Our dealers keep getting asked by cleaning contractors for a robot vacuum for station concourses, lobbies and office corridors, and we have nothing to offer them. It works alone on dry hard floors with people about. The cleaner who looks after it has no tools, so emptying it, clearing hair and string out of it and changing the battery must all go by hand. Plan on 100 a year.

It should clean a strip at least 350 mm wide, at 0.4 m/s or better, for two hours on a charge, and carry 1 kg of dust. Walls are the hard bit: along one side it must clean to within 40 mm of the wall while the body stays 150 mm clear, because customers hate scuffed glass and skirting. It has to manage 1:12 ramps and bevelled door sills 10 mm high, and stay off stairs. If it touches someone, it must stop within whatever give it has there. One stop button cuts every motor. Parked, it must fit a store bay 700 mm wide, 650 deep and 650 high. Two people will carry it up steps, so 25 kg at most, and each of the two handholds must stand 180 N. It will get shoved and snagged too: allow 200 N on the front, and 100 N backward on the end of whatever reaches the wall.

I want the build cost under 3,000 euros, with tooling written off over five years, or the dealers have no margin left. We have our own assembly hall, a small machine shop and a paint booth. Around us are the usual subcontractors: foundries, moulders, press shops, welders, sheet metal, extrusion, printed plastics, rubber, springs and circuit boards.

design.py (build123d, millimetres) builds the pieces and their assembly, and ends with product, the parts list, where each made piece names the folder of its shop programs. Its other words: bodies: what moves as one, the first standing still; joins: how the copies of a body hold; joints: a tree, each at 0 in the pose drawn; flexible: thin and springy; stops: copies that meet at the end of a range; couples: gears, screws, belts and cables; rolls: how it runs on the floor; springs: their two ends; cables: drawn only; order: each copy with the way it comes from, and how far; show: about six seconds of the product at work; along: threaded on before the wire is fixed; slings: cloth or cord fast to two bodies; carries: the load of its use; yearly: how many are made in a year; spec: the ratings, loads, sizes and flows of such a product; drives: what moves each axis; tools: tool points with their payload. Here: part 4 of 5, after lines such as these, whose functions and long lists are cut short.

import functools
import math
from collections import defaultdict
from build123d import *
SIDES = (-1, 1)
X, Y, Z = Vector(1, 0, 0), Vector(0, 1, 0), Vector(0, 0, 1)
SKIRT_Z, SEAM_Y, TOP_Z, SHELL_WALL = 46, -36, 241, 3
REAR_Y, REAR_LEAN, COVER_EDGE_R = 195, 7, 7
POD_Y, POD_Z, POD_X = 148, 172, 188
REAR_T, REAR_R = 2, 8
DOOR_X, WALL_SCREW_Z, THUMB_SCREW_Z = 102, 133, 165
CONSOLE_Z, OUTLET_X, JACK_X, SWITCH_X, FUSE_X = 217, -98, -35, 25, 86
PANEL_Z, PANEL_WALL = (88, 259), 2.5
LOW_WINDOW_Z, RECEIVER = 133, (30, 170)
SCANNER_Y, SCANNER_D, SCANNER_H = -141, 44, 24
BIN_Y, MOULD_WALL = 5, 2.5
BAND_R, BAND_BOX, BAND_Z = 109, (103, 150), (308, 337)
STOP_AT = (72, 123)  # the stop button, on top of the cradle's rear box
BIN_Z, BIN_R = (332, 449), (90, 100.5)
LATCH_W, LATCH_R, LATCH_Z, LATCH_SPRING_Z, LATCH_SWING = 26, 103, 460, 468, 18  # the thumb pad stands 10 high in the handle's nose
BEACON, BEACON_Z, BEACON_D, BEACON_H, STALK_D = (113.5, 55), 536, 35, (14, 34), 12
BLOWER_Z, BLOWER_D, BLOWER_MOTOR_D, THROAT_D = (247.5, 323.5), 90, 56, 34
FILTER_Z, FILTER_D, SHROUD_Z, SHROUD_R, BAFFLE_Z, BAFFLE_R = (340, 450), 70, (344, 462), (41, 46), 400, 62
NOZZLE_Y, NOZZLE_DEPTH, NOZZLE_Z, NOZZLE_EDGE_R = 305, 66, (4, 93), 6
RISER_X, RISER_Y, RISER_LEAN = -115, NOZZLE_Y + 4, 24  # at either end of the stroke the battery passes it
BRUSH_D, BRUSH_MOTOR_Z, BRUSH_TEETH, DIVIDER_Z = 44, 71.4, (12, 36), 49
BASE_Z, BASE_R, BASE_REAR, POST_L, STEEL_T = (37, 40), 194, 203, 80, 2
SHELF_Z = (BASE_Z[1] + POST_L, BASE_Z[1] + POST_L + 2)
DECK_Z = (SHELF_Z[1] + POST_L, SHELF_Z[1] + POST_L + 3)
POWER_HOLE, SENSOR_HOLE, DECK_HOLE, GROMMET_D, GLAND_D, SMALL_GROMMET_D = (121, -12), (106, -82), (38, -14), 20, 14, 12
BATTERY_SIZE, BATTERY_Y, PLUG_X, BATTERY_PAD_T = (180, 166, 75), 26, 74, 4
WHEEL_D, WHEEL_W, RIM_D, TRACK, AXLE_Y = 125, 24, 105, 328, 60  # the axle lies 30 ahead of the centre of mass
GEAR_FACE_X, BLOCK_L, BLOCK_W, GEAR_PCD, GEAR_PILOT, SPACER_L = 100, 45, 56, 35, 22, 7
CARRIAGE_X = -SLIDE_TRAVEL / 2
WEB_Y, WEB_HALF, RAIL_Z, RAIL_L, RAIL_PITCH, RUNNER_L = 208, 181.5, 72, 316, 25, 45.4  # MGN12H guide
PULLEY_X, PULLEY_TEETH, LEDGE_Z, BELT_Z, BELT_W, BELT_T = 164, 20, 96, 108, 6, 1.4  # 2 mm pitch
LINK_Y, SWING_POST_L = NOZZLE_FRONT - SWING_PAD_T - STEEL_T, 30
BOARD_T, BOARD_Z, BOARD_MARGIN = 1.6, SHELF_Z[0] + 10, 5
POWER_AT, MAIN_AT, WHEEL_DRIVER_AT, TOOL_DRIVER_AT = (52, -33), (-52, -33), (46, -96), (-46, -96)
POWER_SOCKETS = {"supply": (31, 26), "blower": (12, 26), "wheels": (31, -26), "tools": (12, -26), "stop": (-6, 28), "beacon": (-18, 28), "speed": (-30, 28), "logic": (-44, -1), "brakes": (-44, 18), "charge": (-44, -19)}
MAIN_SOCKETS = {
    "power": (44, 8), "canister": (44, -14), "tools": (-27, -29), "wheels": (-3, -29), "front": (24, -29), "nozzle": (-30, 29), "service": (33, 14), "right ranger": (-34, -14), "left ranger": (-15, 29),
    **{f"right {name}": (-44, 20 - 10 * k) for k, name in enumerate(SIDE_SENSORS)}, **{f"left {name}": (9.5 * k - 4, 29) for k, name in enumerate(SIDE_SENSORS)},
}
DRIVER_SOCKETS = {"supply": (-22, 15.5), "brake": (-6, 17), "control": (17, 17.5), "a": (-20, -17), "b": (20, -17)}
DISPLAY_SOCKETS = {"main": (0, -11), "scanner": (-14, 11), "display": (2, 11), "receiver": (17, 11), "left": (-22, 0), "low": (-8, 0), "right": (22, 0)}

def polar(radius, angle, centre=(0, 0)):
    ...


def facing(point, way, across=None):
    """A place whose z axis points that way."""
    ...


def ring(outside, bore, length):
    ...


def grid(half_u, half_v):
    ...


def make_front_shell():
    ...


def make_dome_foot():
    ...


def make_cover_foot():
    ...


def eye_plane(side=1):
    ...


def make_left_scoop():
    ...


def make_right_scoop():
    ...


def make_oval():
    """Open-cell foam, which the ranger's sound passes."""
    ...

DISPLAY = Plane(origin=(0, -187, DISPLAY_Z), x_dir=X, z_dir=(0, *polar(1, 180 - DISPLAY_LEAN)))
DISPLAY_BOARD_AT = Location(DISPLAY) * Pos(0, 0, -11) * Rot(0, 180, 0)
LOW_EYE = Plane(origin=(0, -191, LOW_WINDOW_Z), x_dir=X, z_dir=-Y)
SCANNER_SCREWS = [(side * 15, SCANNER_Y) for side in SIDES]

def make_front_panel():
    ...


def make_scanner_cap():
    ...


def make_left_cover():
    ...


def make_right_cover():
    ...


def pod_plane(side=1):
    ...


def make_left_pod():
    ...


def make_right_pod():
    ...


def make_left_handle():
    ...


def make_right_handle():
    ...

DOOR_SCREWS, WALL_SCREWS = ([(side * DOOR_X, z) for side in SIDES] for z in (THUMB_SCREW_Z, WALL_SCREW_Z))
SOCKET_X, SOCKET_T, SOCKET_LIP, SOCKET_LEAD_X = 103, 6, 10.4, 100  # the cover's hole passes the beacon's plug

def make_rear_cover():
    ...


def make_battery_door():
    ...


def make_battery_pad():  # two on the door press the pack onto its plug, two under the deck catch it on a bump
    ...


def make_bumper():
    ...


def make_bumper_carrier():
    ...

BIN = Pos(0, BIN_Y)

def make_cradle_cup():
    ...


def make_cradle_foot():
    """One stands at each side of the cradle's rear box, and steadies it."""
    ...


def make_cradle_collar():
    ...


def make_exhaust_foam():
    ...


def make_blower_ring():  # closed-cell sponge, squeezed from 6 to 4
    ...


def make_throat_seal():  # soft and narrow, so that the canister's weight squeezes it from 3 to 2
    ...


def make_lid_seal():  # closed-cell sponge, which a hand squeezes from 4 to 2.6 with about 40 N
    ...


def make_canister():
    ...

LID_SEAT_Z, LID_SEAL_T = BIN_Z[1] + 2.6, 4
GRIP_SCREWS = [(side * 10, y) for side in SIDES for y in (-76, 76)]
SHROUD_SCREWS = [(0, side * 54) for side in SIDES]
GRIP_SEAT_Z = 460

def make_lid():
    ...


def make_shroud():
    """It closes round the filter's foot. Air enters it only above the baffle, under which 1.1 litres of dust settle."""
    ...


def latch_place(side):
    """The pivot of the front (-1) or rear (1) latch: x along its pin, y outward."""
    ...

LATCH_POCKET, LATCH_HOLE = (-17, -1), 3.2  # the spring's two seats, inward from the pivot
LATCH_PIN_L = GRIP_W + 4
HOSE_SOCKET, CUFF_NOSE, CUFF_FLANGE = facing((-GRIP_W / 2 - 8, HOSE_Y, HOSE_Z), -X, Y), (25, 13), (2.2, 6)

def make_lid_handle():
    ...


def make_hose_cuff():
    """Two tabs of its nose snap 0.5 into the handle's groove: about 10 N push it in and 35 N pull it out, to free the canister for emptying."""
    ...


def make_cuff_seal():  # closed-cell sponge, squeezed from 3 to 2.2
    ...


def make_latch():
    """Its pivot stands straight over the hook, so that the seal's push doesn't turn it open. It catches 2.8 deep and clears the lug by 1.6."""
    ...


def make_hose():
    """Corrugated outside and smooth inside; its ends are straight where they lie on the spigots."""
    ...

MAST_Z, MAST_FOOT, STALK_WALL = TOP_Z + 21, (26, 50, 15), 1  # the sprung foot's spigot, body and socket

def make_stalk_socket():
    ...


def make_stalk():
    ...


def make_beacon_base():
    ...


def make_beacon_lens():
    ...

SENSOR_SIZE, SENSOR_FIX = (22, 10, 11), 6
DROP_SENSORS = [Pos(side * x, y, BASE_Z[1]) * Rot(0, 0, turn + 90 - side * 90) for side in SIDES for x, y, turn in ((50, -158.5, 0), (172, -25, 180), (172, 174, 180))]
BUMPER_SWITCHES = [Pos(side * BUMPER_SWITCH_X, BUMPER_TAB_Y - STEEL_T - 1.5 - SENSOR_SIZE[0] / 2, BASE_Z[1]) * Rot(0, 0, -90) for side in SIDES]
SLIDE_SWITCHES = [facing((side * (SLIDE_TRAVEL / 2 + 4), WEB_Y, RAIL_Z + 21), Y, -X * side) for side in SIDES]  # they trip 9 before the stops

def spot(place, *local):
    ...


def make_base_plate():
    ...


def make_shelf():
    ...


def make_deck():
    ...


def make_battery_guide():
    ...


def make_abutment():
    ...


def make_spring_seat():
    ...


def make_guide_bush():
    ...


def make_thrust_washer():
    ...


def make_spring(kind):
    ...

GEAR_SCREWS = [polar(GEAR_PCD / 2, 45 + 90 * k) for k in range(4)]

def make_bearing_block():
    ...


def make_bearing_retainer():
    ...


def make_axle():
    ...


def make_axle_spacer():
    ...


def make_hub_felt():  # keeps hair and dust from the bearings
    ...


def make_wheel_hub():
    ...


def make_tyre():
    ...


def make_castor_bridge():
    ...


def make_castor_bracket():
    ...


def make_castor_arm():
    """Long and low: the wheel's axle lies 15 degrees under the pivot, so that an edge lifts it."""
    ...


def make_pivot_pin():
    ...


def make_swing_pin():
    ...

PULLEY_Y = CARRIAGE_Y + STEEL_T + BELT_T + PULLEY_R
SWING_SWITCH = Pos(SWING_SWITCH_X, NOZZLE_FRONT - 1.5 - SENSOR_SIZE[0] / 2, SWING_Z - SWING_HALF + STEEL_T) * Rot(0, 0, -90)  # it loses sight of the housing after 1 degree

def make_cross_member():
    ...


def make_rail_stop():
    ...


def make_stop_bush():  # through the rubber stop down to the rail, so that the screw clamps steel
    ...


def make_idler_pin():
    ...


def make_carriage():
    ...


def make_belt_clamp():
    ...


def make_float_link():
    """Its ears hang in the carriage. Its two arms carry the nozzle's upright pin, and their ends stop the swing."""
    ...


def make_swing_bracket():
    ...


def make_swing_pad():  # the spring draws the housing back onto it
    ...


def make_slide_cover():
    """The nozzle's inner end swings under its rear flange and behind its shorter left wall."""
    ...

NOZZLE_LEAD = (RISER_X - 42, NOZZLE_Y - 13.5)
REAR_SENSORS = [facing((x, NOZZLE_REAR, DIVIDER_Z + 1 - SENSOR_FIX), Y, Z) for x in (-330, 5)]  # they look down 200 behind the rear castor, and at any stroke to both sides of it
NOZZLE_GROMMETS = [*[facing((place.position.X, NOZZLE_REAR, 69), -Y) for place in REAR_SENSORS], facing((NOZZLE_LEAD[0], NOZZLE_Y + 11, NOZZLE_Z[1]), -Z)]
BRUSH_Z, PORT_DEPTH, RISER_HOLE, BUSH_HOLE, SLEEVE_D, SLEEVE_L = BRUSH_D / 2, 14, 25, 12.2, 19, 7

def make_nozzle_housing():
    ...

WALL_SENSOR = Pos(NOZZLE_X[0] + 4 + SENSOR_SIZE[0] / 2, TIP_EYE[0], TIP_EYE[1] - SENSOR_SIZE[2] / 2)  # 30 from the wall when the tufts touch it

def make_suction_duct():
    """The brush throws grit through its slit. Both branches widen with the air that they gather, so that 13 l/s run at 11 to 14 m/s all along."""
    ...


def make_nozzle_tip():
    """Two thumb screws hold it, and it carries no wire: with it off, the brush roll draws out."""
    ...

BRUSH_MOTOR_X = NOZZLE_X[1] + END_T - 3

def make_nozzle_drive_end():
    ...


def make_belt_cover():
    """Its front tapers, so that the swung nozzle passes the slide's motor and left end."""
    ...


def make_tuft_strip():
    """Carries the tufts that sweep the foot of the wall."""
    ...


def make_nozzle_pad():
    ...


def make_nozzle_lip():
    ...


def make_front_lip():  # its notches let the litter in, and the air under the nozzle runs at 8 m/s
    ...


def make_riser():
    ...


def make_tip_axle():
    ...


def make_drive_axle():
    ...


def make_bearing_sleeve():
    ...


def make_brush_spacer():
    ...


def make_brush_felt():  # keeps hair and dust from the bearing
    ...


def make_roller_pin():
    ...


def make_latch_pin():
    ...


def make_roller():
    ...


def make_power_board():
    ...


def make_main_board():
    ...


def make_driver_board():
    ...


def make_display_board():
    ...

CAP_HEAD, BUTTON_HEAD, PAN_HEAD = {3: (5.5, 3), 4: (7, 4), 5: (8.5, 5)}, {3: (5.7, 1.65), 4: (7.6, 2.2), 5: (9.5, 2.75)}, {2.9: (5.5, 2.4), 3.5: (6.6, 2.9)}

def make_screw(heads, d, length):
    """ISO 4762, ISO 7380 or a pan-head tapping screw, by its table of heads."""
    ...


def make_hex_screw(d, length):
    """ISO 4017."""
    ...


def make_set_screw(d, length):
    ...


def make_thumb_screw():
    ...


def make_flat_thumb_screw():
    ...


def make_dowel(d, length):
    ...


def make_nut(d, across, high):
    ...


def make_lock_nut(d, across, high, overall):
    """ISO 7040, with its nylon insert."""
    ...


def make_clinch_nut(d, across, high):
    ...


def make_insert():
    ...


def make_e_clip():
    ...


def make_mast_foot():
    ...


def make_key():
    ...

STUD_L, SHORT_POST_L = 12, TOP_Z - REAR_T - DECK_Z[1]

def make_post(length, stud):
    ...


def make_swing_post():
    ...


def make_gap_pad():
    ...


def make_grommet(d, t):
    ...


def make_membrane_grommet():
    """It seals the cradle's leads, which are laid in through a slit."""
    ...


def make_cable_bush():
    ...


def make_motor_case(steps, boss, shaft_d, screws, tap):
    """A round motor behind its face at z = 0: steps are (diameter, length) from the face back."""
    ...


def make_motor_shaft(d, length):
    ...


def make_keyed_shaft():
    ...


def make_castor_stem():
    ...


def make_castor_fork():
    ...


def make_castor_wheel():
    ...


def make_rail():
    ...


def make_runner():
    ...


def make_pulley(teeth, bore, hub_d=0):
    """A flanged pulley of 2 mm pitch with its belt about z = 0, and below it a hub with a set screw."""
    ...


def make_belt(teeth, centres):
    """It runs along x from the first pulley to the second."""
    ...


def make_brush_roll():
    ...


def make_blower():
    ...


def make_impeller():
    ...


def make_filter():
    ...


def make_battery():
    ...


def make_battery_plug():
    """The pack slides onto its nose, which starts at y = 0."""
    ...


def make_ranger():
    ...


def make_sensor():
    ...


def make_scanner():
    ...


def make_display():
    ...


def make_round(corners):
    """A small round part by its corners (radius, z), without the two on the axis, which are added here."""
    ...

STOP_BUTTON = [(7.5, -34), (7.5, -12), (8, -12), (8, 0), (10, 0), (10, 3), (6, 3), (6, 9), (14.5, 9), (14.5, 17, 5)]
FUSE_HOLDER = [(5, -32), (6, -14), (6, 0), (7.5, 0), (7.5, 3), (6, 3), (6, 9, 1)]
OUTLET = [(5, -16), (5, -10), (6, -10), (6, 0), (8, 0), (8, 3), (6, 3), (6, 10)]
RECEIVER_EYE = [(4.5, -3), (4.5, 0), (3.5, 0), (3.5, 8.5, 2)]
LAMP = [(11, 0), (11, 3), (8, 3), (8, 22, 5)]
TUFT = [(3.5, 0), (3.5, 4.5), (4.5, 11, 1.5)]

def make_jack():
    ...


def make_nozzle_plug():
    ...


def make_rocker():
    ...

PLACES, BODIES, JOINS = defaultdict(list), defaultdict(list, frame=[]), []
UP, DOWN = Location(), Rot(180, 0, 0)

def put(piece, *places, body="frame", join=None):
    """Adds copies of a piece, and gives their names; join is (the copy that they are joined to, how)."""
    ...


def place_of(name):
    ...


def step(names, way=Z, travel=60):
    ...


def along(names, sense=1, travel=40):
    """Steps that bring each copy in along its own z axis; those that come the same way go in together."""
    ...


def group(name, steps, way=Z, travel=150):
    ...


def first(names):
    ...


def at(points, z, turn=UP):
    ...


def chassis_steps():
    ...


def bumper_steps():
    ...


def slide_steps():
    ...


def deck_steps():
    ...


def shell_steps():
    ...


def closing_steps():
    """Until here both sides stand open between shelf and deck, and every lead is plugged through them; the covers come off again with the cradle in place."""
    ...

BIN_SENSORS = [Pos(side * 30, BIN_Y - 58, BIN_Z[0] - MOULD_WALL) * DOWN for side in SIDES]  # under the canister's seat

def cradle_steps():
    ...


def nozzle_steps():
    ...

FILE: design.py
def final_steps():
    door, lid = put("Battery door", UP), put("Lid", BIN)
    handle = put("Lid handle", UP, join=(lid[0], "glue"))  # bedded in sealant round the duct's mouth, and screwed
    # The robot parks with its nozzle out, where riser, hose and lead stand beside the pack's way; without power a hand draws it there with about 15 N.
    steps = [step(put("Battery", Pos(0, BATTERY_Y, SHELF_Z[1])), Y, 200)]
    steps += group("door", [first(door), step(put("Battery pad", *[facing((side * 70, REAR_Y, THUMB_SCREW_Z - 5), -Y, X) for side in SIDES], join=(door[0], "glue")), -Y)], Y, 30)
    steps += along(put("Thumb screw", *[facing((x, REAR_Y + REAR_T, z), Y) for x, z in DOOR_SCREWS]), travel=20)
    canister = put("Canister", BIN, join=("Cradle collar-1", "rests"))
    steps += [step(canister, Z, 130), step(put("Filter", BIN * Pos(0, 0, BIN_Z[0]), join=(canister[0], "press")), Z, 130)]
    lid_steps = [first(lid), step(put("Lid seal", BIN * Pos(0, 0, LID_SEAT_Z - LID_SEAL_T), join=(lid[0], "glue")), -Z), step(handle), *along(put("Tapping screw 3.5x16", *[BIN * place for place in at(GRIP_SCREWS, GRIP_SEAT_Z, DOWN)]))]
    lid_steps += [step(put("Shroud", BIN), -Z), *along(put("Tapping screw 3.5x9.5", *[BIN * place for place in at(SHROUD_SCREWS, SHROUD_Z[1] - 2, DOWN)]))]
    steps += group("lid", lid_steps)
    for side, body in zip(SIDES, ("front latch", "rear latch")):
        place = latch_place(side)
        steps += [step(put("Latch spring", place * Pos(0, LATCH_POCKET[0], LATCH_SPRING_Z - LATCH_Z) * Rot(-90, 0, 0)), Y * side), step(put("Latch", place, body=body), Y * side)]
        steps += [step(put("Latch pin", facing((-LATCH_PIN_L / 2, place.position.Y, LATCH_Z), X), join=(handle[0], "press")), -X)]
    cuff = put("Hose cuff", HOSE_SOCKET, join=(handle[0], "snap"))
    steps += group("cuff", [first(cuff), step(put("Cuff seal", HOSE_SOCKET * Pos(0, 0, CUFF_FLANGE[0] - 3), join=(cuff[0], "glue")), X)], -X, 40)
    return steps + [{"put": put("Hose", UP, join=(cuff[0], "press")), "in_place": "threaded"}]


# Set screws, the idler's nut and all machine screws except the thumb screws go in with medium threadlocker.
ORDER = [*chassis_steps(), *bumper_steps(), *slide_steps(), *deck_steps(), *shell_steps(), *cradle_steps(), *closing_steps(), *nozzle_steps(), *final_steps()]


def copies(piece, shape):
    return [place * shape for place in PLACES[piece]]



def lead(d, *points, on_nozzle=0, finish="black rubber"):
    """A cable through points, of which so many first ones move with the nozzle; at each it runs midway between its two chords."""
    spots = [Vector(p) for p in points]
    ways = [((spots[k] - spots[max(k - 1, 0)]) * (1 / max((spots[k] - spots[max(k - 1, 0)]).length, 1)) + (spots[min(k + 1, len(spots) - 1)] - spots[k]) * (1 / max((spots[min(k + 1, len(spots) - 1)] - spots[k]).length, 1))).normalized() for k in range(len(spots))]
    bodies = ["nozzle"] * on_nozzle + ["frame"] * (len(spots) - on_nozzle)
    return {"d": d, "finish": finish, "through": [[body, [round(v, 1) for v in p], [round(v, 3) for v in way]] for body, p, way in zip(bodies, spots, ways)]}


def plug(board, sockets, name, pole=0):
    """The last two points of a cable that comes down into a socket on the shelf; pole is -1 for plus and 1 for minus of a terminal."""
    x, y, z = board[0] + sockets[name][0] + pole * 2.54, board[1] + sockets[name][1], BOARD_Z + BOARD_T + 2
    return (x, y, z + 16), (x, y, z)


def panel_plug(name):
    return tuple(spot(DISPLAY_BOARD_AT, *DISPLAY_SOCKETS[name], BOARD_T + z) for z in (14, 2))


def through(hole, z, side=1, shift=(0, 0), way=1):
    """Two points of a cable that passes a grommet, upward (1) or downward (-1)."""
    return [(side * hole[0] + shift[0], hole[1] + shift[1], sum(z) / 2 + k * 9 * way) for k in SIDES]


def coil(start, end, radius, turns):
    """Points round a coiled lead."""
    axis = Vector(end) - Vector(start)
    return [spot(facing(start, axis, axis.cross(Z)), *polar(radius, 90 * k - 90), axis.length * k / 4 / turns) for k in range(4 * turns + 1)]


def harness():
    power, main = functools.partial(plug, POWER_AT, POWER_SOCKETS), functools.partial(plug, MAIN_AT, MAIN_SOCKETS)
    wheels, tools = functools.partial(plug, WHEEL_DRIVER_AT, DRIVER_SOCKETS), functools.partial(plug, TOOL_DRIVER_AT, DRIVER_SOCKETS)
    link = lambda d, a, b, top=162, **more: lead(d, *a[::-1], ((a[0][0] + b[0][0]) / 2, (a[0][1] + b[0][1]) / 2, top), *b, **more)
    down = lambda side, *shift: through(DECK_HOLE, DECK_Z, side, shift, -1)
    gland = lambda u, v: [(DECK_HOLE[0] + u, DECK_HOLE[1] + v, z) for z in (254, 236)]
    pack = lambda pole: [(PLUG_X + 5 * pole, BATTERY_Y - 9, SHELF_Z[1] + z) for z in (16, 34)]
    top_of = lambda place, rise=0: spot(place, 0, 0, SENSOR_SIZE[2] + rise)
    red = "red rubber"

    # The nozzle's lead ends inside the housing in crimped splices for 5 V and ground, and in five tails with in-line plugs.
    splice = (*NOZZLE_LEAD, 72)
    tail = lambda d, *points, **more: lead(d, *points, splice, on_nozzle=len(points) + 1, **more)
    grommet = lambda place: [spot(place, 0, 0, z) for z in (-7, 6)]
    swing_switch = Pos(CARRIAGE_X, 0) * SWING_SWITCH
    cables = [
        # it is coiled, and draws out from 130 to 260
        lead(5, splice, (*NOZZLE_LEAD, NOZZLE_Z[1]), (*NOZZLE_LEAD, NOZZLE_Z[1] + 18), *coil((NOZZLE_LEAD[0] + 6, NOZZLE_LEAD[1] - 22, 140), (OUTLET_X - 26, REAR_Y + 44, 186), 16, 3), (OUTLET_X, REAR_Y + 46, CONSOLE_Z - 3), (OUTLET_X, REAR_Y + 33, CONSOLE_Z), on_nozzle=3),
        *[tail(2, (BRUSH_MOTOR_X - 57, NOZZLE_Y - 6, BRUSH_MOTOR_Z + rise), (-50, 288, 68 + rise), (RISER_X, 286, 60 + rise), (NOZZLE_LEAD[0] + 12, 287, 62 + rise), finish=finish) for rise, finish in ((1, red), (-1, "black rubber"))],
        tail(2, spot(WALL_SENSOR, SENSOR_SIZE[0] / 2, 0, 5), (-300, 290, 66), (NOZZLE_LEAD[0] - 20, 288, 62)),
        tail(2, spot(REAR_SENSORS[0], SENSOR_SIZE[0] / 2, 0, 6), *grommet(NOZZLE_GROMMETS[0]), (-315, 312, 74), (-270, 290, 72), (NOZZLE_LEAD[0] - 20, 286, 66)),
        tail(2, spot(REAR_SENSORS[1], SENSOR_SIZE[0] / 2, 0, 6), *grommet(NOZZLE_GROMMETS[1]), (-6, 328, 70), (-24, 324, 74), (-44, 296, 78), (RISER_X, 286, 66), (NOZZLE_LEAD[0] + 14, 286, 67)),
        tail(2, top_of(swing_switch), top_of(swing_switch, 20), (NOZZLE_LEAD[0] + 8, 267, 90), (NOZZLE_LEAD[0] + 10, 282, 102), (NOZZLE_LEAD[0] + 9, 308, 106), spot(NOZZLE_GROMMETS[2], 0, 0, -7), spot(NOZZLE_GROMMETS[2], 0, 0, 3), (NOZZLE_LEAD[0] - 8, 308, 85), (NOZZLE_LEAD[0] - 10, 293, 82)),
        lead(3, (OUTLET_X, REAR_Y - 16, CONSOLE_Z + 2), (OUTLET_X + 2, 150, CONSOLE_Z + 2), (-76, 50, 228), (-48, 4, 230), *down(-1, -3, -3), (-30, -60, 184), (-26, -100, 168), *tools("b")),
        lead(3, (OUTLET_X, REAR_Y - 16, CONSOLE_Z - 2), (OUTLET_X + 6, 150, CONSOLE_Z - 2), (-80, 40, 218), (-56, 2, 222), *down(-1, -3, 3), (-62, -6, 172), *main("nozzle")),

        lead(3, *pack(0), (58, 2, 178), *down(1, 4, 3)[::-1], (56, 12, 226), (FUSE_X, 70, 220), (FUSE_X, 145, CONSOLE_Z), (FUSE_X, REAR_Y - 32, CONSOLE_Z), finish=red),
        lead(3, (FUSE_X - 5.5, REAR_Y - 24, CONSOLE_Z), (68, 164, 224), (50, 158, 228), (SWITCH_X + 8, 163, 222), (SWITCH_X + 2, REAR_Y - 17, CONSOLE_Z), finish=red),
        lead(3, (SWITCH_X - 2, REAR_Y - 17, CONSOLE_Z), (SWITCH_X - 2, 150, 222), (26, 70, 223), (28, 10, 226), *down(1, -1, 5), (70, -8, 172), *power("supply", -1), finish=red),
        lead(3, *pack(1), (PLUG_X + 9, 5, 166), *power("supply", 1)),
        lead(3, (JACK_X, REAR_Y - 13, CONSOLE_Z), (JACK_X, 150, CONSOLE_Z), (-28, 60, 220), (-28, 6, 226), *down(-1, 3, 3), (-14, -36, 178), *power("charge")),
        lead(2, *pack(-1), (50, -20, 180), *power("charge"), finish=red),
        lead(2.5, (*STOP_AT, BAND_Z[1] - 34), (STOP_AT[0] - 1, STOP_AT[1] - 6, 286), (64, 60, 268), (52, 4, 270), *gland(2, 3), *down(1, -5, 4), (42, -8, 172), *power("stop")),
        lead(3.5, (BLOWER_MOTOR_D / 2, BIN_Y, 272), (38, 0, 271), *gland(2.5, -1), *down(1, 3, -3), (56, -12, 172), *power("blower", -1)),
        lead(2, (BLOWER_MOTOR_D / 2, BIN_Y - 2, 268), (35, -4, 266), *gland(-3, 0), *down(1, -5, 0), (26, -10, 172), *power("speed")),
        lead(2.5, (*BEACON, BEACON_Z + BEACON_H[0] + 4), (*BEACON, 400), (*BEACON, MAST_Z + 10), (BEACON[0] - 4, BEACON[1], MAST_Z - 5), (SOCKET_LEAD_X + 1, BEACON[1], TOP_Z + 3), (SOCKET_LEAD_X - 1, BEACON[1], TOP_Z - 5), (88, 46, 226), (60, 16, 231), (36, -10, 228), *down(1, -2, -5), (34, -10, 172), *power("beacon")),
        link(4, power("wheels", -1), wheels("supply", -1), 166, finish=red), link(4, power("tools", -1), tools("supply", -1), 178, finish=red),
        link(2, power("brakes"), wheels("brake"), 174), link(2, power("brakes"), tools("brake"), 184),
        link(2, *([tuple(spot(place, -4, 0, SENSOR_SIZE[2] + rise)) for rise in (8, 0)] for place in BIN_SENSORS), 304),
        lead(2, top_of(BIN_SENSORS[1]), (32, -50, 296), (37, -26, 272), *gland(-1, -3.5), *down(1, 1, -6.5), (14, -44, 176), *main("canister")),
        link(3, power("logic"), main("power"), 156), link(3.5, main("wheels"), wheels("control"), 170), link(3.5, main("tools"), tools("control")),
        lead(3.5, *panel_plug("main")[::-1], (-12, -130, 182), (-24, -84, 172), *main("front")),
        lead(3, (0, SCANNER_Y - 12, PANEL_Z[1]), (0, SCANNER_Y - 13, 249), (2, -165, 236), (6, -166, 222), *panel_plug("scanner")),
        lead(2, spot(Location(DISPLAY), 0, 8, -7.5), spot(Location(DISPLAY), 0, 15, -8.5), spot(Location(DISPLAY), 0, 21, -13), *panel_plug("display")),
        lead(2, (RECEIVER[0], -185, RECEIVER[1]), (RECEIVER[0] - 2, -168, RECEIVER[1] + 3), (8, -150, 195), *panel_plug("receiver")),
        lead(2.5, LOW_EYE.offset(-18).origin, LOW_EYE.offset(-28).origin + Z * 4, (10, -152, 175), *panel_plug("low")),
        lead(3, (PULLEY_X, PULLEY_Y - 12.2, 56), (PULLEY_X - 1.5, WEB_Y + 1, 56), (PULLEY_X - 4, WEB_Y - 6, 56), (146, 197, 56), (108, 200, 58), (96, 170, 76), (108, 80, 102), *through(POWER_HOLE, SHELF_Z, 1, (3, 3)), (104, -40, 176), (0, -100, 182), *tools("a")),
    ]
    for side, name, motor in zip(SIDES, ("right", "left"), "ab"):
        sensors = lambda k: through(SENSOR_HOLE, SHELF_Z, side, polar(4, 90 * k))
        signals = lambda k: through(POWER_HOLE, SHELF_Z, side, polar(4.5, 120 + 60 * k))
        (fore, flank, rear), bump, end = DROP_SENSORS[:3] if side < 0 else DROP_SENSORS[3:], BUMPER_SWITCHES[(1 + side) // 2], SLIDE_SWITCHES[(1 + side) // 2]
        home = lambda socket: [(-106, -40, 166) if side < 0 else (40, -24, 186), *main(f"{name} {socket}")]
        cables += [
            lead(4, (side * 12, AXLE_Y, WHEEL_D / 2 + 18), (side * 20, AXLE_Y - 4, 96), (side * 95, 12, 100), *through(POWER_HOLE, SHELF_Z, side, (-2, 3)), (side * 100, -40, 172), (50 + side * 30, -90, 176), *wheels(motor)),
            lead(2.5, eye_plane(side).offset(-18).origin, eye_plane(side).offset(-28).origin + Z * 5, (side * 70, -126, 186), *panel_plug(name)),
            lead(2.5, pod_plane(side).offset(-18).origin, (side * 156, POD_Y - 6, POD_Z), (side * 135, 60, 172), (side * 100, -10, 180), *home("ranger")),
            lead(2, top_of(fore), top_of(fore, 20), (side * 84, -116, 94), *sensors(3), *home("fore")),
            lead(2, top_of(flank), top_of(flank, 14), (side * 150, -30, 86), *signals(1), *home("flank")),
            lead(2, top_of(bump), top_of(bump, 22), (side * 96, -86, 96), *sensors(2), *home("bumper")),
            lead(2, top_of(rear), top_of(rear, 30), (side * 142, 150, 100), (side * 132, 60, 104), *signals(2), *home("rear")),
            lead(2, spot(end, SENSOR_SIZE[0] / 2, 0, 5), (side * 98, WEB_Y + 6, RAIL_Z + 21), (side * 92, WEB_Y, RAIL_Z + 21), (side * 92, WEB_Y - 8, RAIL_Z + 21), (side * 98, 150, 100), (side * 116, 40, 108), *signals(3), *home("end")),
        ]
    return cables


if __name__ == "__main__":
    assembly = Compound(children=[
        *copies("Front shell", make_front_shell()),  # Front shell
        *copies("Dome foot", make_dome_foot()),  # Dome foot
        *copies("Cover foot", make_cover_foot()),  # Cover foot
        *copies("Left scoop", make_left_scoop()),  # Left scoop
        *copies("Right scoop", make_right_scoop()),  # Right scoop
        *copies("Oval", make_oval()),  # Oval
        *copies("Front panel", make_front_panel()),  # Front panel
        *copies("Scanner cap", make_scanner_cap()),  # Scanner cap
        *copies("Left cover", make_left_cover()),  # Left cover
        *copies("Right cover", make_right_cover()),  # Right cover
        *copies("Left pod", make_left_pod()),  # Left pod
        *copies("Right pod", make_right_pod()),  # Right pod
        *copies("Left handle", make_left_handle()),  # Left handle
        *copies("Right handle", make_right_handle()),  # Right handle
        *copies("Rear cover", make_rear_cover()),  # Rear cover
        *copies("Battery door", make_battery_door()),  # Battery door
        *copies("Battery pad", make_battery_pad()),  # Battery pad
        *copies("Bumper", make_bumper()),  # Bumper
        *copies("Bumper carrier", make_bumper_carrier()),  # Bumper carrier
        *copies("Cradle cup", make_cradle_cup()),  # Cradle cup
        *copies("Cradle collar", make_cradle_collar()),  # Cradle collar
        *copies("Cradle foot", make_cradle_foot()),  # Cradle foot
        *copies("Exhaust foam", make_exhaust_foam()),  # Exhaust foam
        *copies("Blower ring", make_blower_ring()),  # Blower ring
        *copies("Throat seal", make_throat_seal()),  # Throat seal
        *copies("Lid seal", make_lid_seal()),  # Lid seal
        *copies("Canister", make_canister()),  # Canister
        *copies("Lid", make_lid()),  # Lid
        *copies("Shroud", make_shroud()),  # Shroud
        *copies("Lid handle", make_lid_handle()),  # Lid handle
        *copies("Latch", make_latch()),  # Latch
        *copies("Hose cuff", make_hose_cuff()),  # Hose cuff
        *copies("Cuff seal", make_cuff_seal()),  # Cuff seal
        *copies("Stalk socket", make_stalk_socket()),  # Stalk socket
        *copies("Stalk", make_stalk()),  # Stalk
        *copies("Beacon base", make_beacon_base()),  # Beacon base
        *copies("Beacon lens", make_beacon_lens()),  # Beacon lens
        *copies("Base plate", make_base_plate()),  # Base plate
        *copies("Shelf", make_shelf()),  # Shelf
        *copies("Deck", make_deck()),  # Deck
        *copies("Battery guide", make_battery_guide()),  # Battery guide
        *copies("Abutment", make_abutment()),  # Abutment
        *copies("Spring seat", make_spring_seat()),  # Spring seat
        *copies("Guide bush", make_guide_bush()),  # Guide bush
        *copies("Thrust washer", make_thrust_washer()),  # Thrust washer
        *copies("Castor spring", make_spring("castor")),  # Castor spring
        *copies("Bumper spring", make_spring("bumper")),  # Bumper spring
        *copies("Float spring", make_spring("float")),  # Float spring
        *copies("Swing spring", make_spring("swing")),  # Swing spring
        *copies("Latch spring", make_spring("latch")),  # Latch spring
        *copies("Bearing block", make_bearing_block()),  # Bearing block
        *copies("Bearing retainer", make_bearing_retainer()),  # Bearing retainer
        *copies("Axle", make_axle()),  # Axle
        *copies("Axle spacer", make_axle_spacer()),  # Axle spacer
        *copies("Wheel hub", make_wheel_hub()),  # Wheel hub
        *copies("Tyre", make_tyre()),  # Tyre
        *copies("Castor bridge", make_castor_bridge()),  # Castor bridge
        *copies("Castor bracket", make_castor_bracket()),  # Castor bracket
        *copies("Castor arm", make_castor_arm()),  # Castor arm
        *copies("Pivot pin", make_pivot_pin()),  # Pivot pin
        *copies("Swing pin", make_swing_pin()),  # Swing pin
        *copies("Cross member", make_cross_member()),  # Cross member
        *copies("Rail stop", make_rail_stop()),  # Rail stop
        *copies("Stop bush", make_stop_bush()),  # Stop bush
        *copies("Idler pin", make_idler_pin()),  # Idler pin
        *copies("Carriage", make_carriage()),  # Carriage
        *copies("Belt clamp", make_belt_clamp()),  # Belt clamp
        *copies("Float link", make_float_link()),  # Float link
        *copies("Swing bracket", make_swing_bracket()),  # Swing bracket
        *copies("Swing pad", make_swing_pad()),  # Swing pad
        *copies("Slide cover", make_slide_cover()),  # Slide cover
        *copies("Nozzle housing", make_nozzle_housing()),  # Nozzle housing
        *copies("Suction duct", make_suction_duct()),  # Suction duct
        *copies("Nozzle tip", make_nozzle_tip()),  # Nozzle tip
        *copies("Nozzle drive end", make_nozzle_drive_end()),  # Nozzle drive end
        *copies("Belt cover", make_belt_cover()),  # Belt cover
        *copies("Tuft strip", make_tuft_strip()),  # Tuft strip
        *copies("Nozzle pad", make_nozzle_pad()),  # Nozzle pad
        *copies("Nozzle lip", make_nozzle_lip()),  # Nozzle lip
        *copies("Front lip", make_front_lip()),  # Front lip
        *copies("Riser", make_riser()),  # Riser
        *copies("Tip axle", make_tip_axle()),  # Tip axle
        *copies("Drive axle", make_drive_axle()),  # Drive axle
        *copies("Bearing sleeve", make_bearing_sleeve()),  # Bearing sleeve
        *copies("Brush spacer", make_brush_spacer()),  # Brush spacer
        *copies("Brush felt", make_brush_felt()),  # Brush felt
        *copies("Hub felt", make_hub_felt()),  # Hub felt
        *copies("Roller pin", make_roller_pin()),  # Roller pin
        *copies("Latch pin", make_latch_pin()),  # Latch pin
        *copies("Roller", make_roller()),  # Roller
        *copies("Power board", make_power_board()),  # Power board
        *copies("Main board", make_main_board()),  # Main board
        *copies("Driver board", make_driver_board()),  # Driver board
        *copies("Display board", make_display_board()),  # Display board
        *copies("Wheel gearmotor", make_motor_case([(42, 42), (38, 45), (36, 12)], (GEAR_PILOT, 2), 8, GEAR_SCREWS, (4, 11))),  # Wheel gearmotor
        *copies("Wheel gearmotor shaft", make_keyed_shaft()),  # Wheel gearmotor shaft
        *copies("Slide gearmotor", make_motor_case([(25, 23), (24.4, 31), (22, 10)], (7, 2.5), 4, [(0, -8.5), (0, 8.5)], (3, 5))),  # Slide gearmotor
        *copies("Slide gearmotor shaft", make_motor_shaft(4, 18)),  # Slide gearmotor shaft
        *copies("Brush motor", make_motor_case([(36, 57)], (13, 3), 3.175, [(0, -12.5), (0, 12.5)], (3, 5))),  # Brush motor
        *copies("Brush motor shaft", make_motor_shaft(3.175, 18.5)),  # Brush motor shaft
        *copies("Blower", make_blower()),  # Blower
        *copies("Impeller", make_impeller()),  # Impeller
        *copies("Battery", make_battery()),  # Battery
        *copies("Battery plug", make_battery_plug()),  # Battery plug
        *copies("Mast foot", make_mast_foot()),  # Mast foot
        *copies("Filter", make_filter()),  # Filter
        *copies("Hose", make_hose()),  # Hose
        *copies("Brush roll", make_brush_roll()),  # Brush roll
        *copies("Tuft", make_round(TUFT)),  # Tuft
        *copies("Castor stem", make_castor_stem()),  # Castor stem
        *copies("Castor fork", make_castor_fork()),  # Castor fork
        *copies("Castor wheel", make_castor_wheel()),  # Castor wheel
        *copies("Guide rail", make_rail()),  # Guide rail
        *copies("Guide runner", make_runner()),  # Guide runner
        *copies("Drive pulley", make_pulley(PULLEY_TEETH, 4, 14)),  # Drive pulley
        *copies("Idler pulley", make_pulley(PULLEY_TEETH, 6.02)),  # Idler pulley
        *copies("Brush pulley", make_pulley(BRUSH_TEETH[1], 8, 18)),  # Brush pulley
        *copies("Motor pulley", make_pulley(BRUSH_TEETH[0], 3.175, 11)),  # Motor pulley
        *copies("Slide belt", make_belt((PULLEY_TEETH, PULLEY_TEETH), 2 * PULLEY_X)),  # Slide belt
        *copies("Brush belt", make_belt(BRUSH_TEETH[::-1], BRUSH_MOTOR_Z - BRUSH_Z)),  # Brush belt
        *copies("Bearing 6000 outer", ring(26, 15.7, 8)),  # Bearing 6000 outer
        *copies("Bearing 6000 inner", ring(15.1, 10, 8)),  # Bearing 6000 inner
        *copies("Bearing 688 outer", ring(16, 11, 5)),  # Bearing 688 outer
        *copies("Bearing 688 inner", ring(10.6, 8, 5)),  # Bearing 688 inner
        *copies("Scanner", make_scanner()),  # Scanner
        *copies("Ranger", make_ranger()),  # Ranger
        *copies("Drop sensor", make_sensor()),  # Drop sensor
        *copies("Rear drop sensor", make_sensor()),  # Rear drop sensor
        *copies("Wall sensor", make_sensor()),  # Wall sensor
        *copies("Bumper switch", make_sensor()),  # Bumper switch
        *copies("Slide switch", make_sensor()),  # Slide switch
        *copies("Swing switch", make_sensor()),  # Swing switch
        *copies("Canister sensor", make_sensor()),  # Canister sensor
        *copies("Pressure sensor", make_sensor()),  # Pressure sensor
        *copies("Remote receiver", make_round(RECEIVER_EYE)),  # Remote receiver
        *copies("Display", make_display()),  # Display
        *copies("Beacon lamp", make_round(LAMP)),  # Beacon lamp
        *copies("Stop button", make_round(STOP_BUTTON)),  # Stop button
        *copies("Fuse holder", make_round(FUSE_HOLDER)),  # Fuse holder
        *copies("Charging socket", make_jack()),  # Charging socket
        *copies("Nozzle outlet", make_round(OUTLET)),  # Nozzle outlet
        *copies("Nozzle plug", make_nozzle_plug()),  # Nozzle plug
        *copies("Main switch", make_rocker()),  # Main switch
        *copies("Cable bush", make_cable_bush()),  # Cable bush
        *copies("Gap pad", make_gap_pad()),  # Gap pad
        *copies("Blower grommet", make_membrane_grommet()),  # Blower grommet
        *copies("Shelf grommet", make_grommet(GROMMET_D, SHELF_Z[1] - SHELF_Z[0])),  # Shelf grommet
        *copies("Deck grommet", make_grommet(GROMMET_D, DECK_Z[1] - DECK_Z[0])),  # Deck grommet
        *copies("Small grommet", make_grommet(SMALL_GROMMET_D, STEEL_T)),  # Small grommet
        *copies("Post", make_post(POST_L, stud=True)),  # Post
        *copies("Short post", make_post(SHORT_POST_L, stud=False)),  # Short post
        *copies("Swing post", make_swing_post()),  # Swing post
        *copies("Standoff", ring(4.2, 3, 10)),  # Standoff
        *copies("Clinch nut M3", make_clinch_nut(3, 6.3, 1.5)),  # Clinch nut M3
        *copies("Clinch nut M4", make_clinch_nut(4, 7.9, 2)),  # Clinch nut M4
        *copies("Insert M4", make_insert()),  # Insert M4
        *copies("E clip", make_e_clip()),  # E clip
        *copies("Key", make_key()),  # Key
        *copies("Dowel 3x16", make_dowel(3, 16)),  # Dowel 3x16
        *copies("Hub washer", ring(15, 4.3, 1.2)),  # Hub washer
        *copies("Nut M4", make_nut(4, 7, 3.2)),  # Nut M4
        *copies("Lock nut M5", make_lock_nut(5, 8, 4.7, 6.2)),  # Lock nut M5
        *copies("Lock nut M8", make_lock_nut(8, 13, 6.8, 9.2)),  # Lock nut M8
        *copies("Thin nut M8", make_nut(8, 13, 4)),  # Thin nut M8
        *copies("Nut M12", make_nut(12, 15, 3)),  # Nut M12
        *copies("Nut M16", make_nut(16, 19, 3)),  # Nut M16
        *copies("Thumb screw", make_thumb_screw()),  # Thumb screw
        *copies("Flat thumb screw", make_flat_thumb_screw()),  # Flat thumb screw
        *copies("Button screw M3x5", make_screw(BUTTON_HEAD, 3, 5)),  # Button screw M3x5
        *copies("Button screw M3x6", make_screw(BUTTON_HEAD, 3, 6)),  # Button screw M3x6
        *copies("Button screw M3x8", make_screw(BUTTON_HEAD, 3, 8)),  # Button screw M3x8
        *copies("Button screw M3x12", make_screw(BUTTON_HEAD, 3, 12)),  # Button screw M3x12
        *copies("Button screw M3x14", make_screw(BUTTON_HEAD, 3, 14)),  # Button screw M3x14
        *copies("Button screw M3x16", make_screw(BUTTON_HEAD, 3, 16)),  # Button screw M3x16
        *copies("Button screw M4x6", make_screw(BUTTON_HEAD, 4, 6)),  # Button screw M4x6
        *copies("Button screw M4x8", make_screw(BUTTON_HEAD, 4, 8)),  # Button screw M4x8
        *copies("Button screw M4x10", make_screw(BUTTON_HEAD, 4, 10)),  # Button screw M4x10
        *copies("Button screw M4x12", make_screw(BUTTON_HEAD, 4, 12)),  # Button screw M4x12
        *copies("Button screw M5x10", make_screw(BUTTON_HEAD, 5, 10)),  # Button screw M5x10
        *copies("Cap screw M3x8", make_screw(CAP_HEAD, 3, 8)),  # Cap screw M3x8
        *copies("Cap screw M3x30", make_screw(CAP_HEAD, 3, 30)),  # Cap screw M3x30
        *copies("Cap screw M4x20", make_screw(CAP_HEAD, 4, 20)),  # Cap screw M4x20
        *copies("Cap screw M4x55", make_screw(CAP_HEAD, 4, 55)),  # Cap screw M4x55
        *copies("Cap screw M5x12", make_screw(CAP_HEAD, 5, 12)),  # Cap screw M5x12
        *copies("Hex screw M4x12", make_hex_screw(4, 12)),  # Hex screw M4x12
        *copies("Set screw M3x4", make_set_screw(3, 4)),  # Set screw M3x4
        *copies("Tapping screw 2.9x9.5", make_screw(PAN_HEAD, 2.9, 9.5)),  # Tapping screw 2.9x9.5
        *copies("Tapping screw 3.5x9.5", make_screw(PAN_HEAD, 3.5, 9.5)),  # Tapping screw 3.5x9.5
        *copies("Tapping screw 3.5x13", make_screw(PAN_HEAD, 3.5, 13)),  # Tapping screw 3.5x13
        *copies("Tapping screw 3.5x16", make_screw(PAN_HEAD, 3.5, 16)),  # Tapping screw 3.5x16
    ])


def male(d, pitch, start, end):
    return {"male": True, "d": d, "pitch": pitch, "from": [0, 0, start], "to": [0, 0, end]}


def female(d, pitch, start, end, place=(0, 0)):
    return {"male": False, "d": d, "pitch": pitch, "from": [*place, start], "to": [*place, end]}


def set_screw_thread(bore_r, hub_r):
    return {"male": False, "d": 3, "pitch": 0.5, "from": [0, hub_r, -6.7], "to": [0, bore_r, -6.7]}


def hinge(name, on, moves, point, axis=X, **more):
    return {"name": name, "type": "hinge", "on": on, "moves": moves, "at": list(point), "axis": list(axis), **more}


def spring(name, start, end, length):
    place = place_of(name)
    return {"copy": name, "from": [start, list(place.position)], "to": [end, list(spot(place, 0, 0, length))]}


WHEEL_MOTOR = "planetary gear motor 42 mm 24 V 25 W 50:1 with encoder and keyed shaft"
SLIDE_MOTOR = "spur gear motor 25 mm 24 V 6 W 34:1 with encoder"
BRUSH_MOTOR = "DC motor 555 24 V 20 W with thermal cut-out and Hall speed sensor"
BLOWER = "brushless vacuum blower motor 24 V 100 W with driver"
CASTOR = "swivel castor 50 mm with M8 stem"
GUIDE = "miniature linear guide MGN12H, rail 316"

product = {
    "name": "Commercial vacuum robot with sliding nozzle",
    "yearly": 100,
    "pieces": {
        "Front shell": {"folder": "front_shell", "material": "ABS", "finish": "#c9cbce paint"},
        "Dome foot": {"folder": "dome_foot", "material": "PA12", "finish": "grey plastic"},
        "Cover foot": {"folder": "cover_foot", "material": "PA12", "finish": "grey plastic"},
        "Left scoop": {"folder": "left_scoop", "material": "PA12", "finish": "#c9cbce paint"},
        "Right scoop": {"folder": "right_scoop", "material": "PA12", "finish": "#c9cbce paint"},
        "Oval": {"folder": "oval", "material": "foam", "finish": "black foam"},
        "Front panel": {"folder": "front_panel", "material": "PA12", "finish": "#0e0e10 paint"},
        "Scanner cap": {"folder": "scanner_cap", "material": "PA12", "finish": "#0e0e10 paint"},
        "Left cover": {"folder": "left_cover", "material": "ABS", "finish": "#c9cbce paint"},
        "Right cover": {"folder": "right_cover", "material": "ABS", "finish": "#c9cbce paint"},
        "Left pod": {"folder": "left_pod", "material": "PA12", "finish": "#0e0e10 paint"},
        "Right pod": {"folder": "right_pod", "material": "PA12", "finish": "#0e0e10 paint"},
        "Left handle": {"folder": "left_handle", "material": "aluminium A356-T6", "finish": "#85878a paint"},  # cast round printed patterns
        "Right handle": {"folder": "right_handle", "material": "aluminium A356-T6", "finish": "#85878a paint"},
        "Rear cover": {"folder": "rear_cover", "material": "aluminium 5052-H32", "finish": "#c9cbce paint"},
        "Battery door": {"folder": "battery_door", "material": "aluminium 5052-H32", "finish": "#c9cbce paint"},
        "Battery pad": {"folder": "battery_pad", "material": "foam", "finish": "black foam"},
        "Bumper": {"folder": "bumper", "material": "ABS", "finish": "#1d1e22 plastic"},
        "Bumper carrier": {"folder": "bumper_carrier", "material": "structural steel S355", "finish": "blackened steel"},
        "Cradle cup": {"folder": "cradle_cup", "material": "ABS", "finish": "#c9cbce paint"},
        "Cradle collar": {"folder": "cradle_collar", "material": "ABS", "finish": "#c9cbce paint"},
        "Cradle foot": {"folder": "cradle_foot", "material": "PA12", "finish": "#c9cbce paint"},
        "Exhaust foam": {"folder": "exhaust_foam", "material": "foam", "finish": "black foam"},
        "Blower ring": {"folder": "blower_ring", "material": "foam", "finish": "black foam"},
        "Throat seal": {"folder": "throat_seal", "material": "foam", "finish": "black foam"},

        "Lid seal": {"folder": "lid_seal", "material": "foam", "finish": "black foam"},
        "Canister": {"folder": "canister", "material": "PC", "finish": "#3f76a8 clear"},
        "Lid": {"folder": "lid", "material": "ABS", "finish": "#c9cbce paint"},
        "Shroud": {"folder": "shroud", "material": "PA12", "finish": "#d8dadc plastic"},
        "Lid handle": {"folder": "lid_handle", "material": "PA12", "finish": "#c9cbce paint"},
        "Latch": {"folder": "latch", "material": "PA12", "finish": "black plastic"},
        "Hose cuff": {"folder": "hose_cuff", "material": "PA12", "finish": "#c4c6c6 plastic"},
        "Cuff seal": {"folder": "cuff_seal", "material": "foam", "finish": "black foam"},
        "Stalk socket": {"folder": "stalk_socket", "material": "PA12", "finish": "#c9cbce paint"},
        "Stalk": {"folder": "stalk", "material": "aluminium 6063-T6", "finish": "white paint"},
        "Beacon base": {"folder": "beacon_base", "material": "acrylic", "finish": "white plastic"},
        "Beacon lens": {"folder": "beacon_lens", "material": "acrylic", "finish": "#ff8a00 plastic"},
        "Base plate": {"folder": "base_plate", "material": "aluminium 5052-H32", "finish": "aluminium"},
        "Shelf": {"folder": "shelf", "material": "aluminium 5052-H32", "finish": "aluminium"},
        "Deck": {"folder": "deck", "material": "aluminium 5052-H32", "finish": "aluminium"},
        "Battery guide": {"folder": "battery_guide", "material": "steel DC01", "finish": "zinc steel"},
        "Abutment": {"folder": "abutment", "material": "steel DC01", "finish": "zinc steel"},
        "Spring seat": {"folder": "spring_seat", "material": "acetal (POM)", "finish": "white plastic"},
        "Guide bush": {"folder": "guide_bush", "material": "acetal (POM)", "finish": "white plastic"},
        "Thrust washer": {"folder": "thrust_washer", "material": "acetal (POM)", "finish": "white plastic"},
        "Castor spring": {"folder": "castor_spring", "material": "spring steel", "finish": "steel"},
        "Bumper spring": {"folder": "bumper_spring", "material": "spring steel", "finish": "steel"},
        "Float spring": {"folder": "float_spring", "material": "spring steel", "finish": "steel"},
        "Swing spring": {"folder": "swing_spring", "material": "spring steel", "finish": "steel"},
        "Latch spring": {"folder": "latch_spring", "material": "stainless steel 304", "finish": "steel"},
        "Bearing block": {"folder": "bearing_block", "material": "aluminium 6061-T6", "finish": "aluminium"},
        "Bearing retainer": {"folder": "bearing_retainer", "material": "steel DC01", "finish": "zinc steel"},
        "Axle": {"folder": "axle", "material": "steel C45", "finish": "blackened steel"},
        "Axle spacer": {"folder": "axle_spacer", "material": "free-cutting steel 11SMnPb30", "finish": "blackened steel"},
        "Wheel hub": {"folder": "wheel_hub", "material": "aluminium 6061-T6", "finish": "aluminium"},
        "Tyre": {"folder": "tyre", "material": "rubber NR", "finish": "dark grey rubber"},
        "Castor bridge": {"folder": "castor_bridge", "material": "steel DC01", "finish": "zinc steel"},
        "Castor bracket": {"folder": "castor_bracket", "material": "steel DC01", "finish": "zinc steel"},
        "Castor arm": {"folder": "castor_arm", "material": "steel DC01", "finish": "zinc steel"},
        "Pivot pin": {"folder": "pivot_pin", "material": "stainless steel 303", "finish": "steel"},
        "Swing pin": {"folder": "swing_pin", "material": "stainless steel 303", "finish": "steel"},
        "Cross member": {"folder": "cross_member", "material": "structural steel S355", "finish": "zinc steel"},
        "Rail stop": {"folder": "rail_stop", "material": "rubber NBR", "finish": "black rubber"},
        "Stop bush": {"folder": "stop_bush", "material": "free-cutting steel 11SMnPb30", "finish": "blackened steel"},
        "Idler pin": {"folder": "idler_pin", "material": "stainless steel 303", "finish": "steel", "threads": [male(4, 0.7, -1.8, -8)]},
        "Carriage": {"folder": "carriage", "material": "structural steel S355", "finish": "zinc steel"},
        "Belt clamp": {"folder": "belt_clamp", "material": "steel DC01", "finish": "zinc steel"},
        "Float link": {"folder": "float_link", "material": "structural steel S355", "finish": "zinc steel"},
        "Swing bracket": {"folder": "swing_bracket", "material": "structural steel S355", "finish": "zinc steel"},
        "Swing pad": {"folder": "swing_pad", "material": "rubber EPDM", "finish": "black rubber"},
        "Slide cover": {"folder": "slide_cover", "material": "aluminium 5052-H32", "finish": "#c9cbce paint"},
        "Nozzle housing": {"folder": "nozzle_housing", "material": "aluminium 6063-T6", "finish": "#9c9ea1 paint"},
        "Suction duct": {"folder": "suction_duct", "material": "PA12", "finish": "grey plastic"},
        "Nozzle tip": {"folder": "nozzle_tip", "material": "PA12", "finish": "#9c9ea1 paint"},
        "Nozzle drive end": {"folder": "nozzle_drive_end", "material": "PA12", "finish": "#9c9ea1 paint"},
        "Belt cover": {"folder": "belt_cover", "material": "PA12", "finish": "#9c9ea1 paint"},
        "Tuft strip": {"folder": "tuft_strip", "material": "PA12", "finish": "black plastic"},
        "Nozzle pad": {"folder": "nozzle_pad", "material": "rubber EPDM", "finish": "black rubber"},
        "Nozzle lip": {"folder": "nozzle_lip", "material": "rubber EPDM", "finish": "black rubber"},
        "Front lip": {"folder": "front_lip", "material": "rubber EPDM", "finish": "black rubber"},
        "Riser": {"folder": "riser", "material": "PA12", "finish": "#b4b6b6 plastic"},
        "Tip axle": {"folder": "tip_axle", "material": "stainless steel 303", "finish": "steel"},
        "Drive axle": {"folder": "drive_axle", "material": "stainless steel 303", "finish": "steel"},
        "Bearing sleeve": {"folder": "bearing_sleeve", "material": "aluminium 6061-T6", "finish": "aluminium"},
        "Brush spacer": {"folder": "brush_spacer", "material": "stainless steel 303", "finish": "steel"},
        "Brush felt": {"folder": "brush_felt", "material": "felt", "finish": "grey felt"},
        "Hub felt": {"folder": "hub_felt", "material": "felt", "finish": "grey felt"},
        "Roller pin": {"folder": "roller_pin", "material": "stainless steel 303", "finish": "steel"},
        "Latch pin": {"folder": "latch_pin", "material": "stainless steel 303", "finish": "steel"},
        "Roller": {"folder": "roller", "material": "acetal (POM)", "finish": "white plastic"},
        "Power board": {"folder": "power_board", "material": "FR4", "finish": "green"},
        "Main board": {"folder": "main_board", "material": "FR4", "finish": "green"},
        "Driver board": {"folder": "driver_board", "material": "FR4", "finish": "green"},
        "Display board": {"folder": "display_board", "material": "FR4", "finish": "green"},
        "Wheel gearmotor": {"bought": WHEEL_MOTOR, "finish": "steel", "material": "steel", "grams": 770, "threads": [female(4, 0.7, 0, -11, at) for at in GEAR_SCREWS]},
        "Wheel gearmotor shaft": {"bought": WHEEL_MOTOR, "finish": "steel", "material": "steel", "grams": 11},
        "Slide gearmotor": {"bought": SLIDE_MOTOR, "finish": "steel", "material": "steel", "grams": 105, "threads": [female(3, 0.5, 0, -5, (0, side * 8.5)) for side in SIDES]},
        "Slide gearmotor shaft": {"bought": SLIDE_MOTOR, "finish": "steel", "material": "steel", "grams": 2.6},
        "Brush motor": {"bought": BRUSH_MOTOR, "finish": "steel", "material": "steel", "grams": 218, "threads": [female(3, 0.5, 0, -5, (0, side * 12.5)) for side in SIDES]},
        "Brush motor shaft": {"bought": BRUSH_MOTOR, "finish": "steel", "material": "steel", "grams": 1.7},
        "Blower": {"bought": BLOWER, "finish": "steel", "material": "steel", "grams": 480},
        "Impeller": {"bought": BLOWER, "finish": "aluminium", "material": "aluminium", "grams": 90},
        "Battery": {"bought": "LiFePO4 battery pack 25.6 V 15 Ah with protection board and thermistor", "finish": "dark grey plastic", "grams": 3500},
        "Battery plug": {"bought": "blind-mate battery connector, 3 poles, 20 A", "finish": "black plastic", "grams": 9},
        "Mast foot": {"bought": "sprung mast foot for 12 mm tube", "finish": "steel", "material": "steel", "grams": 60},
        "Filter": {"bought": "pleated filter cartridge 70 x 110 with rubber foot", "finish": "white plastic", "material": "rubber", "grams": 60},
        "Hose": {"bought": "corrugated EVA vacuum hose 31 x 26", "finish": "#c4c6c6 plastic", "material": "TPE", "grams": 110, "flexible": True},  # EVA, for which TPE is the nearest material
        "Brush roll": {"bought": "spiral nylon brush roll 48 x 396 on a PP core with a drive slot", "finish": "black plastic", "material": "PP", "grams": 150},
        "Tuft": {"bought": "nylon bristle tuft 7 x 11", "finish": "white plastic", "material": "PA6", "grams": 0.4},
        "Castor stem": {"bought": CASTOR, "finish": "zinc steel", "material": "steel", "grams": 35, "threads": [male(8, 1.25, 15, 0)]},
        "Castor fork": {"bought": CASTOR, "finish": "blackened steel", "material": "steel", "grams": 65},
        "Castor wheel": {"bought": CASTOR, "finish": "black rubber", "material": "PA6", "grams": 40},
        "Guide rail": {"bought": GUIDE, "finish": "steel", "material": "steel", "grams": 205},
        "Guide runner": {"bought": GUIDE, "finish": "steel", "material": "steel", "grams": 54, "threads": [female(3, 0.5, 13, 9.5, at) for at in grid(10, 10)]},
        "Drive pulley": {"bought": "GT2 timing pulley 20 teeth, bore 4", "finish": "aluminium", "material": "aluminium", "grams": 5, "threads": [set_screw_thread(2, 7)]},
        "Idler pulley": {"bought": "GT2 idler pulley 20 teeth, bushed, bore 6", "finish": "aluminium", "material": "bronze", "grams": 3},
        "Brush pulley": {"bought": "GT2 timing pulley 36 teeth, bore 8", "finish": "aluminium", "material": "aluminium", "grams": 12, "threads": [set_screw_thread(4, 9)]},
        "Motor pulley": {"bought": "GT2 timing pulley 12 teeth, bore 3.175", "finish": "brass", "material": "brass", "grams": 7, "threads": [set_screw_thread(1.6, 5.5)]},
        "Slide belt": {"bought": "GT2 timing belt 696 x 6", "finish": "black rubber", "material": "rubber", "grams": 6},
        "Brush belt": {"bought": "GT2 timing belt 148 x 6", "finish": "black rubber", "material": "rubber", "grams": 2},
        "Bearing 6000 outer": {"bought": "BEARING 6000"},
        "Bearing 6000 inner": {"bought": "BEARING 6000"},
        "Bearing 688 outer": {"bought": "BEARING 688"},
        "Bearing 688 inner": {"bought": "BEARING 688"},
        "Scanner": {"bought": "laser range scanner 5 V 1.5 W", "finish": "black plastic", "grams": 60, "threads": [female(3, 0.5, 0, 5, (x, 0)) for x, _ in SCANNER_SCREWS]},
        "Ranger": {"bought": "ultrasonic range sensor 16 mm 5 V", "finish": "black plastic", "grams": 6},
        "Drop sensor": {"bought": "infrared drop sensor 5 V", "finish": "black plastic", "grams": 4},
        "Rear drop sensor": {"bought": "infrared drop sensor 5 V, looks from its end", "finish": "black plastic", "grams": 4},
        "Wall sensor": {"bought": "infrared distance sensor 5 V, 10 to 150 mm from its end, pulse-width output", "finish": "black plastic", "grams": 4},
        "Bumper switch": {"bought": "inductive proximity switch 5 V, senses 3 mm from its end", "finish": "black plastic", "grams": 5},
        "Slide switch": {"bought": "inductive proximity switch 5 V, senses 3 mm from its top", "finish": "black plastic", "grams": 5},
        "Swing switch": {"bought": "all-metal inductive proximity switch 5 V, senses 3 mm from its end", "finish": "black plastic", "grams": 5},
        "Canister sensor": {"bought": "capacitive proximity sensor 5 V", "finish": "black plastic", "grams": 4},
        "Pressure sensor": {"bought": "barometric pressure sensor, I2C, 5 V", "finish": "black plastic", "grams": 4},
        "Remote receiver": {"bought": "infrared remote receiver 5 V", "finish": "black plastic", "grams": 1},
        "Display": {"bought": "LCD module 16 x 2, I2C, 5 V", "finish": "#5f9a62 plastic", "grams": 10},
        "Beacon lamp": {"bought": "flashing amber LED lamp 24 V 1 W with push-in terminals", "finish": "#ffa020 plastic", "grams": 8},
        "Stop button": {"bought": "latching emergency stop switch 16 mm, normally closed, 24 V 3 A", "finish": "red plastic", "grams": 18, "threads": [male(16, 1, 0, -12)]},
        "Fuse holder": {"bought": "panel fuse holder with 15 A fuse", "finish": "black plastic", "grams": 9, "threads": [male(12, 1, 0, -14)]},
        "Charging socket": {"bought": "JACK 5.5x2.1"},
        "Nozzle outlet": {"bought": "panel connector M12, 12 poles, 1.5 A a pole", "finish": "steel", "material": "brass", "grams": 14, "threads": [male(12, 1, 10, 3.5), male(12, 1, 0, -10)]},
        "Nozzle plug": {"bought": "cable connector M12, 12 poles, on the nozzle's lead", "finish": "black plastic", "grams": 12, "threads": [female(12, 1, 3.5, 10.5)]},
        "Main switch": {"bought": "rocker switch 16 A 28 V DC, snap-in", "finish": "black plastic", "grams": 5},
        "Cable bush": {"bought": "rubber strain relief bush 12 mm", "finish": "black rubber", "material": "rubber", "grams": 2},
        "Gap pad": {"bought": "soft thermal gap pad 44 x 20 x 3, 3 W/mK", "finish": "grey rubber", "material": "silicone", "grams": 7},
        "Blower grommet": {"bought": "slit rubber membrane grommet 14 x 4.5", "finish": "black rubber", "material": "rubber", "grams": 1},
        "Shelf grommet": {"bought": "rubber grommet 20 x 2", "finish": "black rubber", "material": "rubber", "grams": 1},
        "Deck grommet": {"bought": "rubber grommet 20 x 3", "finish": "black rubber", "material": "rubber", "grams": 1},
        "Small grommet": {"bought": "split rubber grommet 12 x 2", "finish": "black rubber", "material": "rubber", "grams": 0.5},
        "Post": {"bought": "hexagon spacer bolt M5 x 80", "finish": "zinc steel", "material": "steel", "grams": 35, "threads": [male(5, 0.8, 0, -STUD_L), female(5, 0.8, POST_L, POST_L - STUD_L - 1)]},
        "Short post": {"bought": "hexagon spacer M5 x 34", "finish": "zinc steel", "material": "steel", "grams": 14, "threads": [female(5, 0.8, 0, STUD_L + 1), female(5, 0.8, SHORT_POST_L, SHORT_POST_L - STUD_L - 1)]},
        "Swing post": {"bought": "hexagon spacer bolt M4 x 30", "finish": "zinc steel", "material": "steel", "grams": 9.5, "threads": [male(4, 0.7, 0, -6), female(4, 0.7, SWING_POST_L, SWING_POST_L - 9)]},
        "Standoff": {"bought": "STANDOFF M3x10"},
        "Clinch nut M3": {"bought": "CLINCH M3"},
        "Clinch nut M4": {"bought": "CLINCH M4"},
        "Insert M4": {"bought": "INSERT M4x8"},
        "E clip": {"bought": "DIN6799 4"},
        "Key": {"bought": "parallel key DIN 6885 A 3 x 3 x 10", "finish": "steel", "material": "steel", "grams": 0.7},
        "Dowel 3x16": {"bought": "ISO2338 3x16"},
        "Hub washer": {"bought": "mudguard washer 4.3 x 15", "finish": "zinc steel", "material": "steel", "grams": 1.5},
        "Nut M4": {"bought": "ISO4032 M4"},
        "Lock nut M5": {"bought": "ISO7040 M5"},
        "Lock nut M8": {"bought": "ISO7040 M8"},
        "Thin nut M8": {"bought": "ISO4035 M8x1"},
        "Nut M12": {"bought": "panel nut M12 x 1", "finish": "zinc steel", "material": "steel", "grams": 2, "threads": [female(12, 1, 0, 3)]},
        "Nut M16": {"bought": "panel nut M16 x 1", "finish": "zinc steel", "material": "steel", "grams": 3, "threads": [female(16, 1, 0, 3)]},
        "Thumb screw": {"bought": "knurled thumb screw DIN 464 M4 x 8", "finish": "steel", "material": "steel", "grams": 8, "threads": [male(4, 0.7, 0, -8)]},
        "Flat thumb screw": {"bought": "flat knurled thumb screw DIN 653 M3 x 20", "finish": "blackened steel", "material": "steel", "grams": 3.3, "threads": [male(3, 0.5, 0, -20)]},
        "Button screw M3x5": {"bought": "ISO7380 M3x5"},
        "Button screw M3x6": {"bought": "ISO7380 M3x6"},
        "Button screw M3x8": {"bought": "ISO7380 M3x8"},
        "Button screw M3x12": {"bought": "ISO7380 M3x12"},
        "Button screw M3x14": {"bought": "ISO7380 M3x14"},
        "Button screw M3x16": {"bought": "ISO7380 M3x16"},
        "Button screw M4x6": {"bought": "ISO7380 M4x6"},
        "Button screw M4x8": {"bought": "ISO7380 M4x8"},
        "Button screw M4x10": {"bought": "ISO7380 M4x10"},
        "Button screw M4x12": {"bought": "ISO7380 M4x12"},
        "Button screw M5x10": {"bought": "ISO7380 M5x10"},
        "Cap screw M3x8": {"bought": "ISO4762 M3x8"},
        "Cap screw M3x30": {"bought": "ISO4762 M3x30"},
        "Cap screw M4x20": {"bought": "ISO4762 M4x20"},
        "Cap screw M4x55": {"bought": "ISO4762 M4x55"},
        "Cap screw M5x12": {"bought": "ISO4762 M5x12"},
        "Hex screw M4x12": {"bought": "ISO4017 M4x12"},
        "Set screw M3x4": {"bought": "ISO4026 M3x4"},
        "Tapping screw 2.9x9.5": {"bought": "TAPPING 2.9x9.5"},
        "Tapping screw 3.5x9.5": {"bought": "TAPPING 3.5x9.5"},
        "Tapping screw 3.5x13": {"bought": "TAPPING 3.5x13"},
        "Tapping screw 3.5x16": {"bought": "TAPPING 3.5x16"},
    },
    "bodies": BODIES,
    "joins": JOINS,
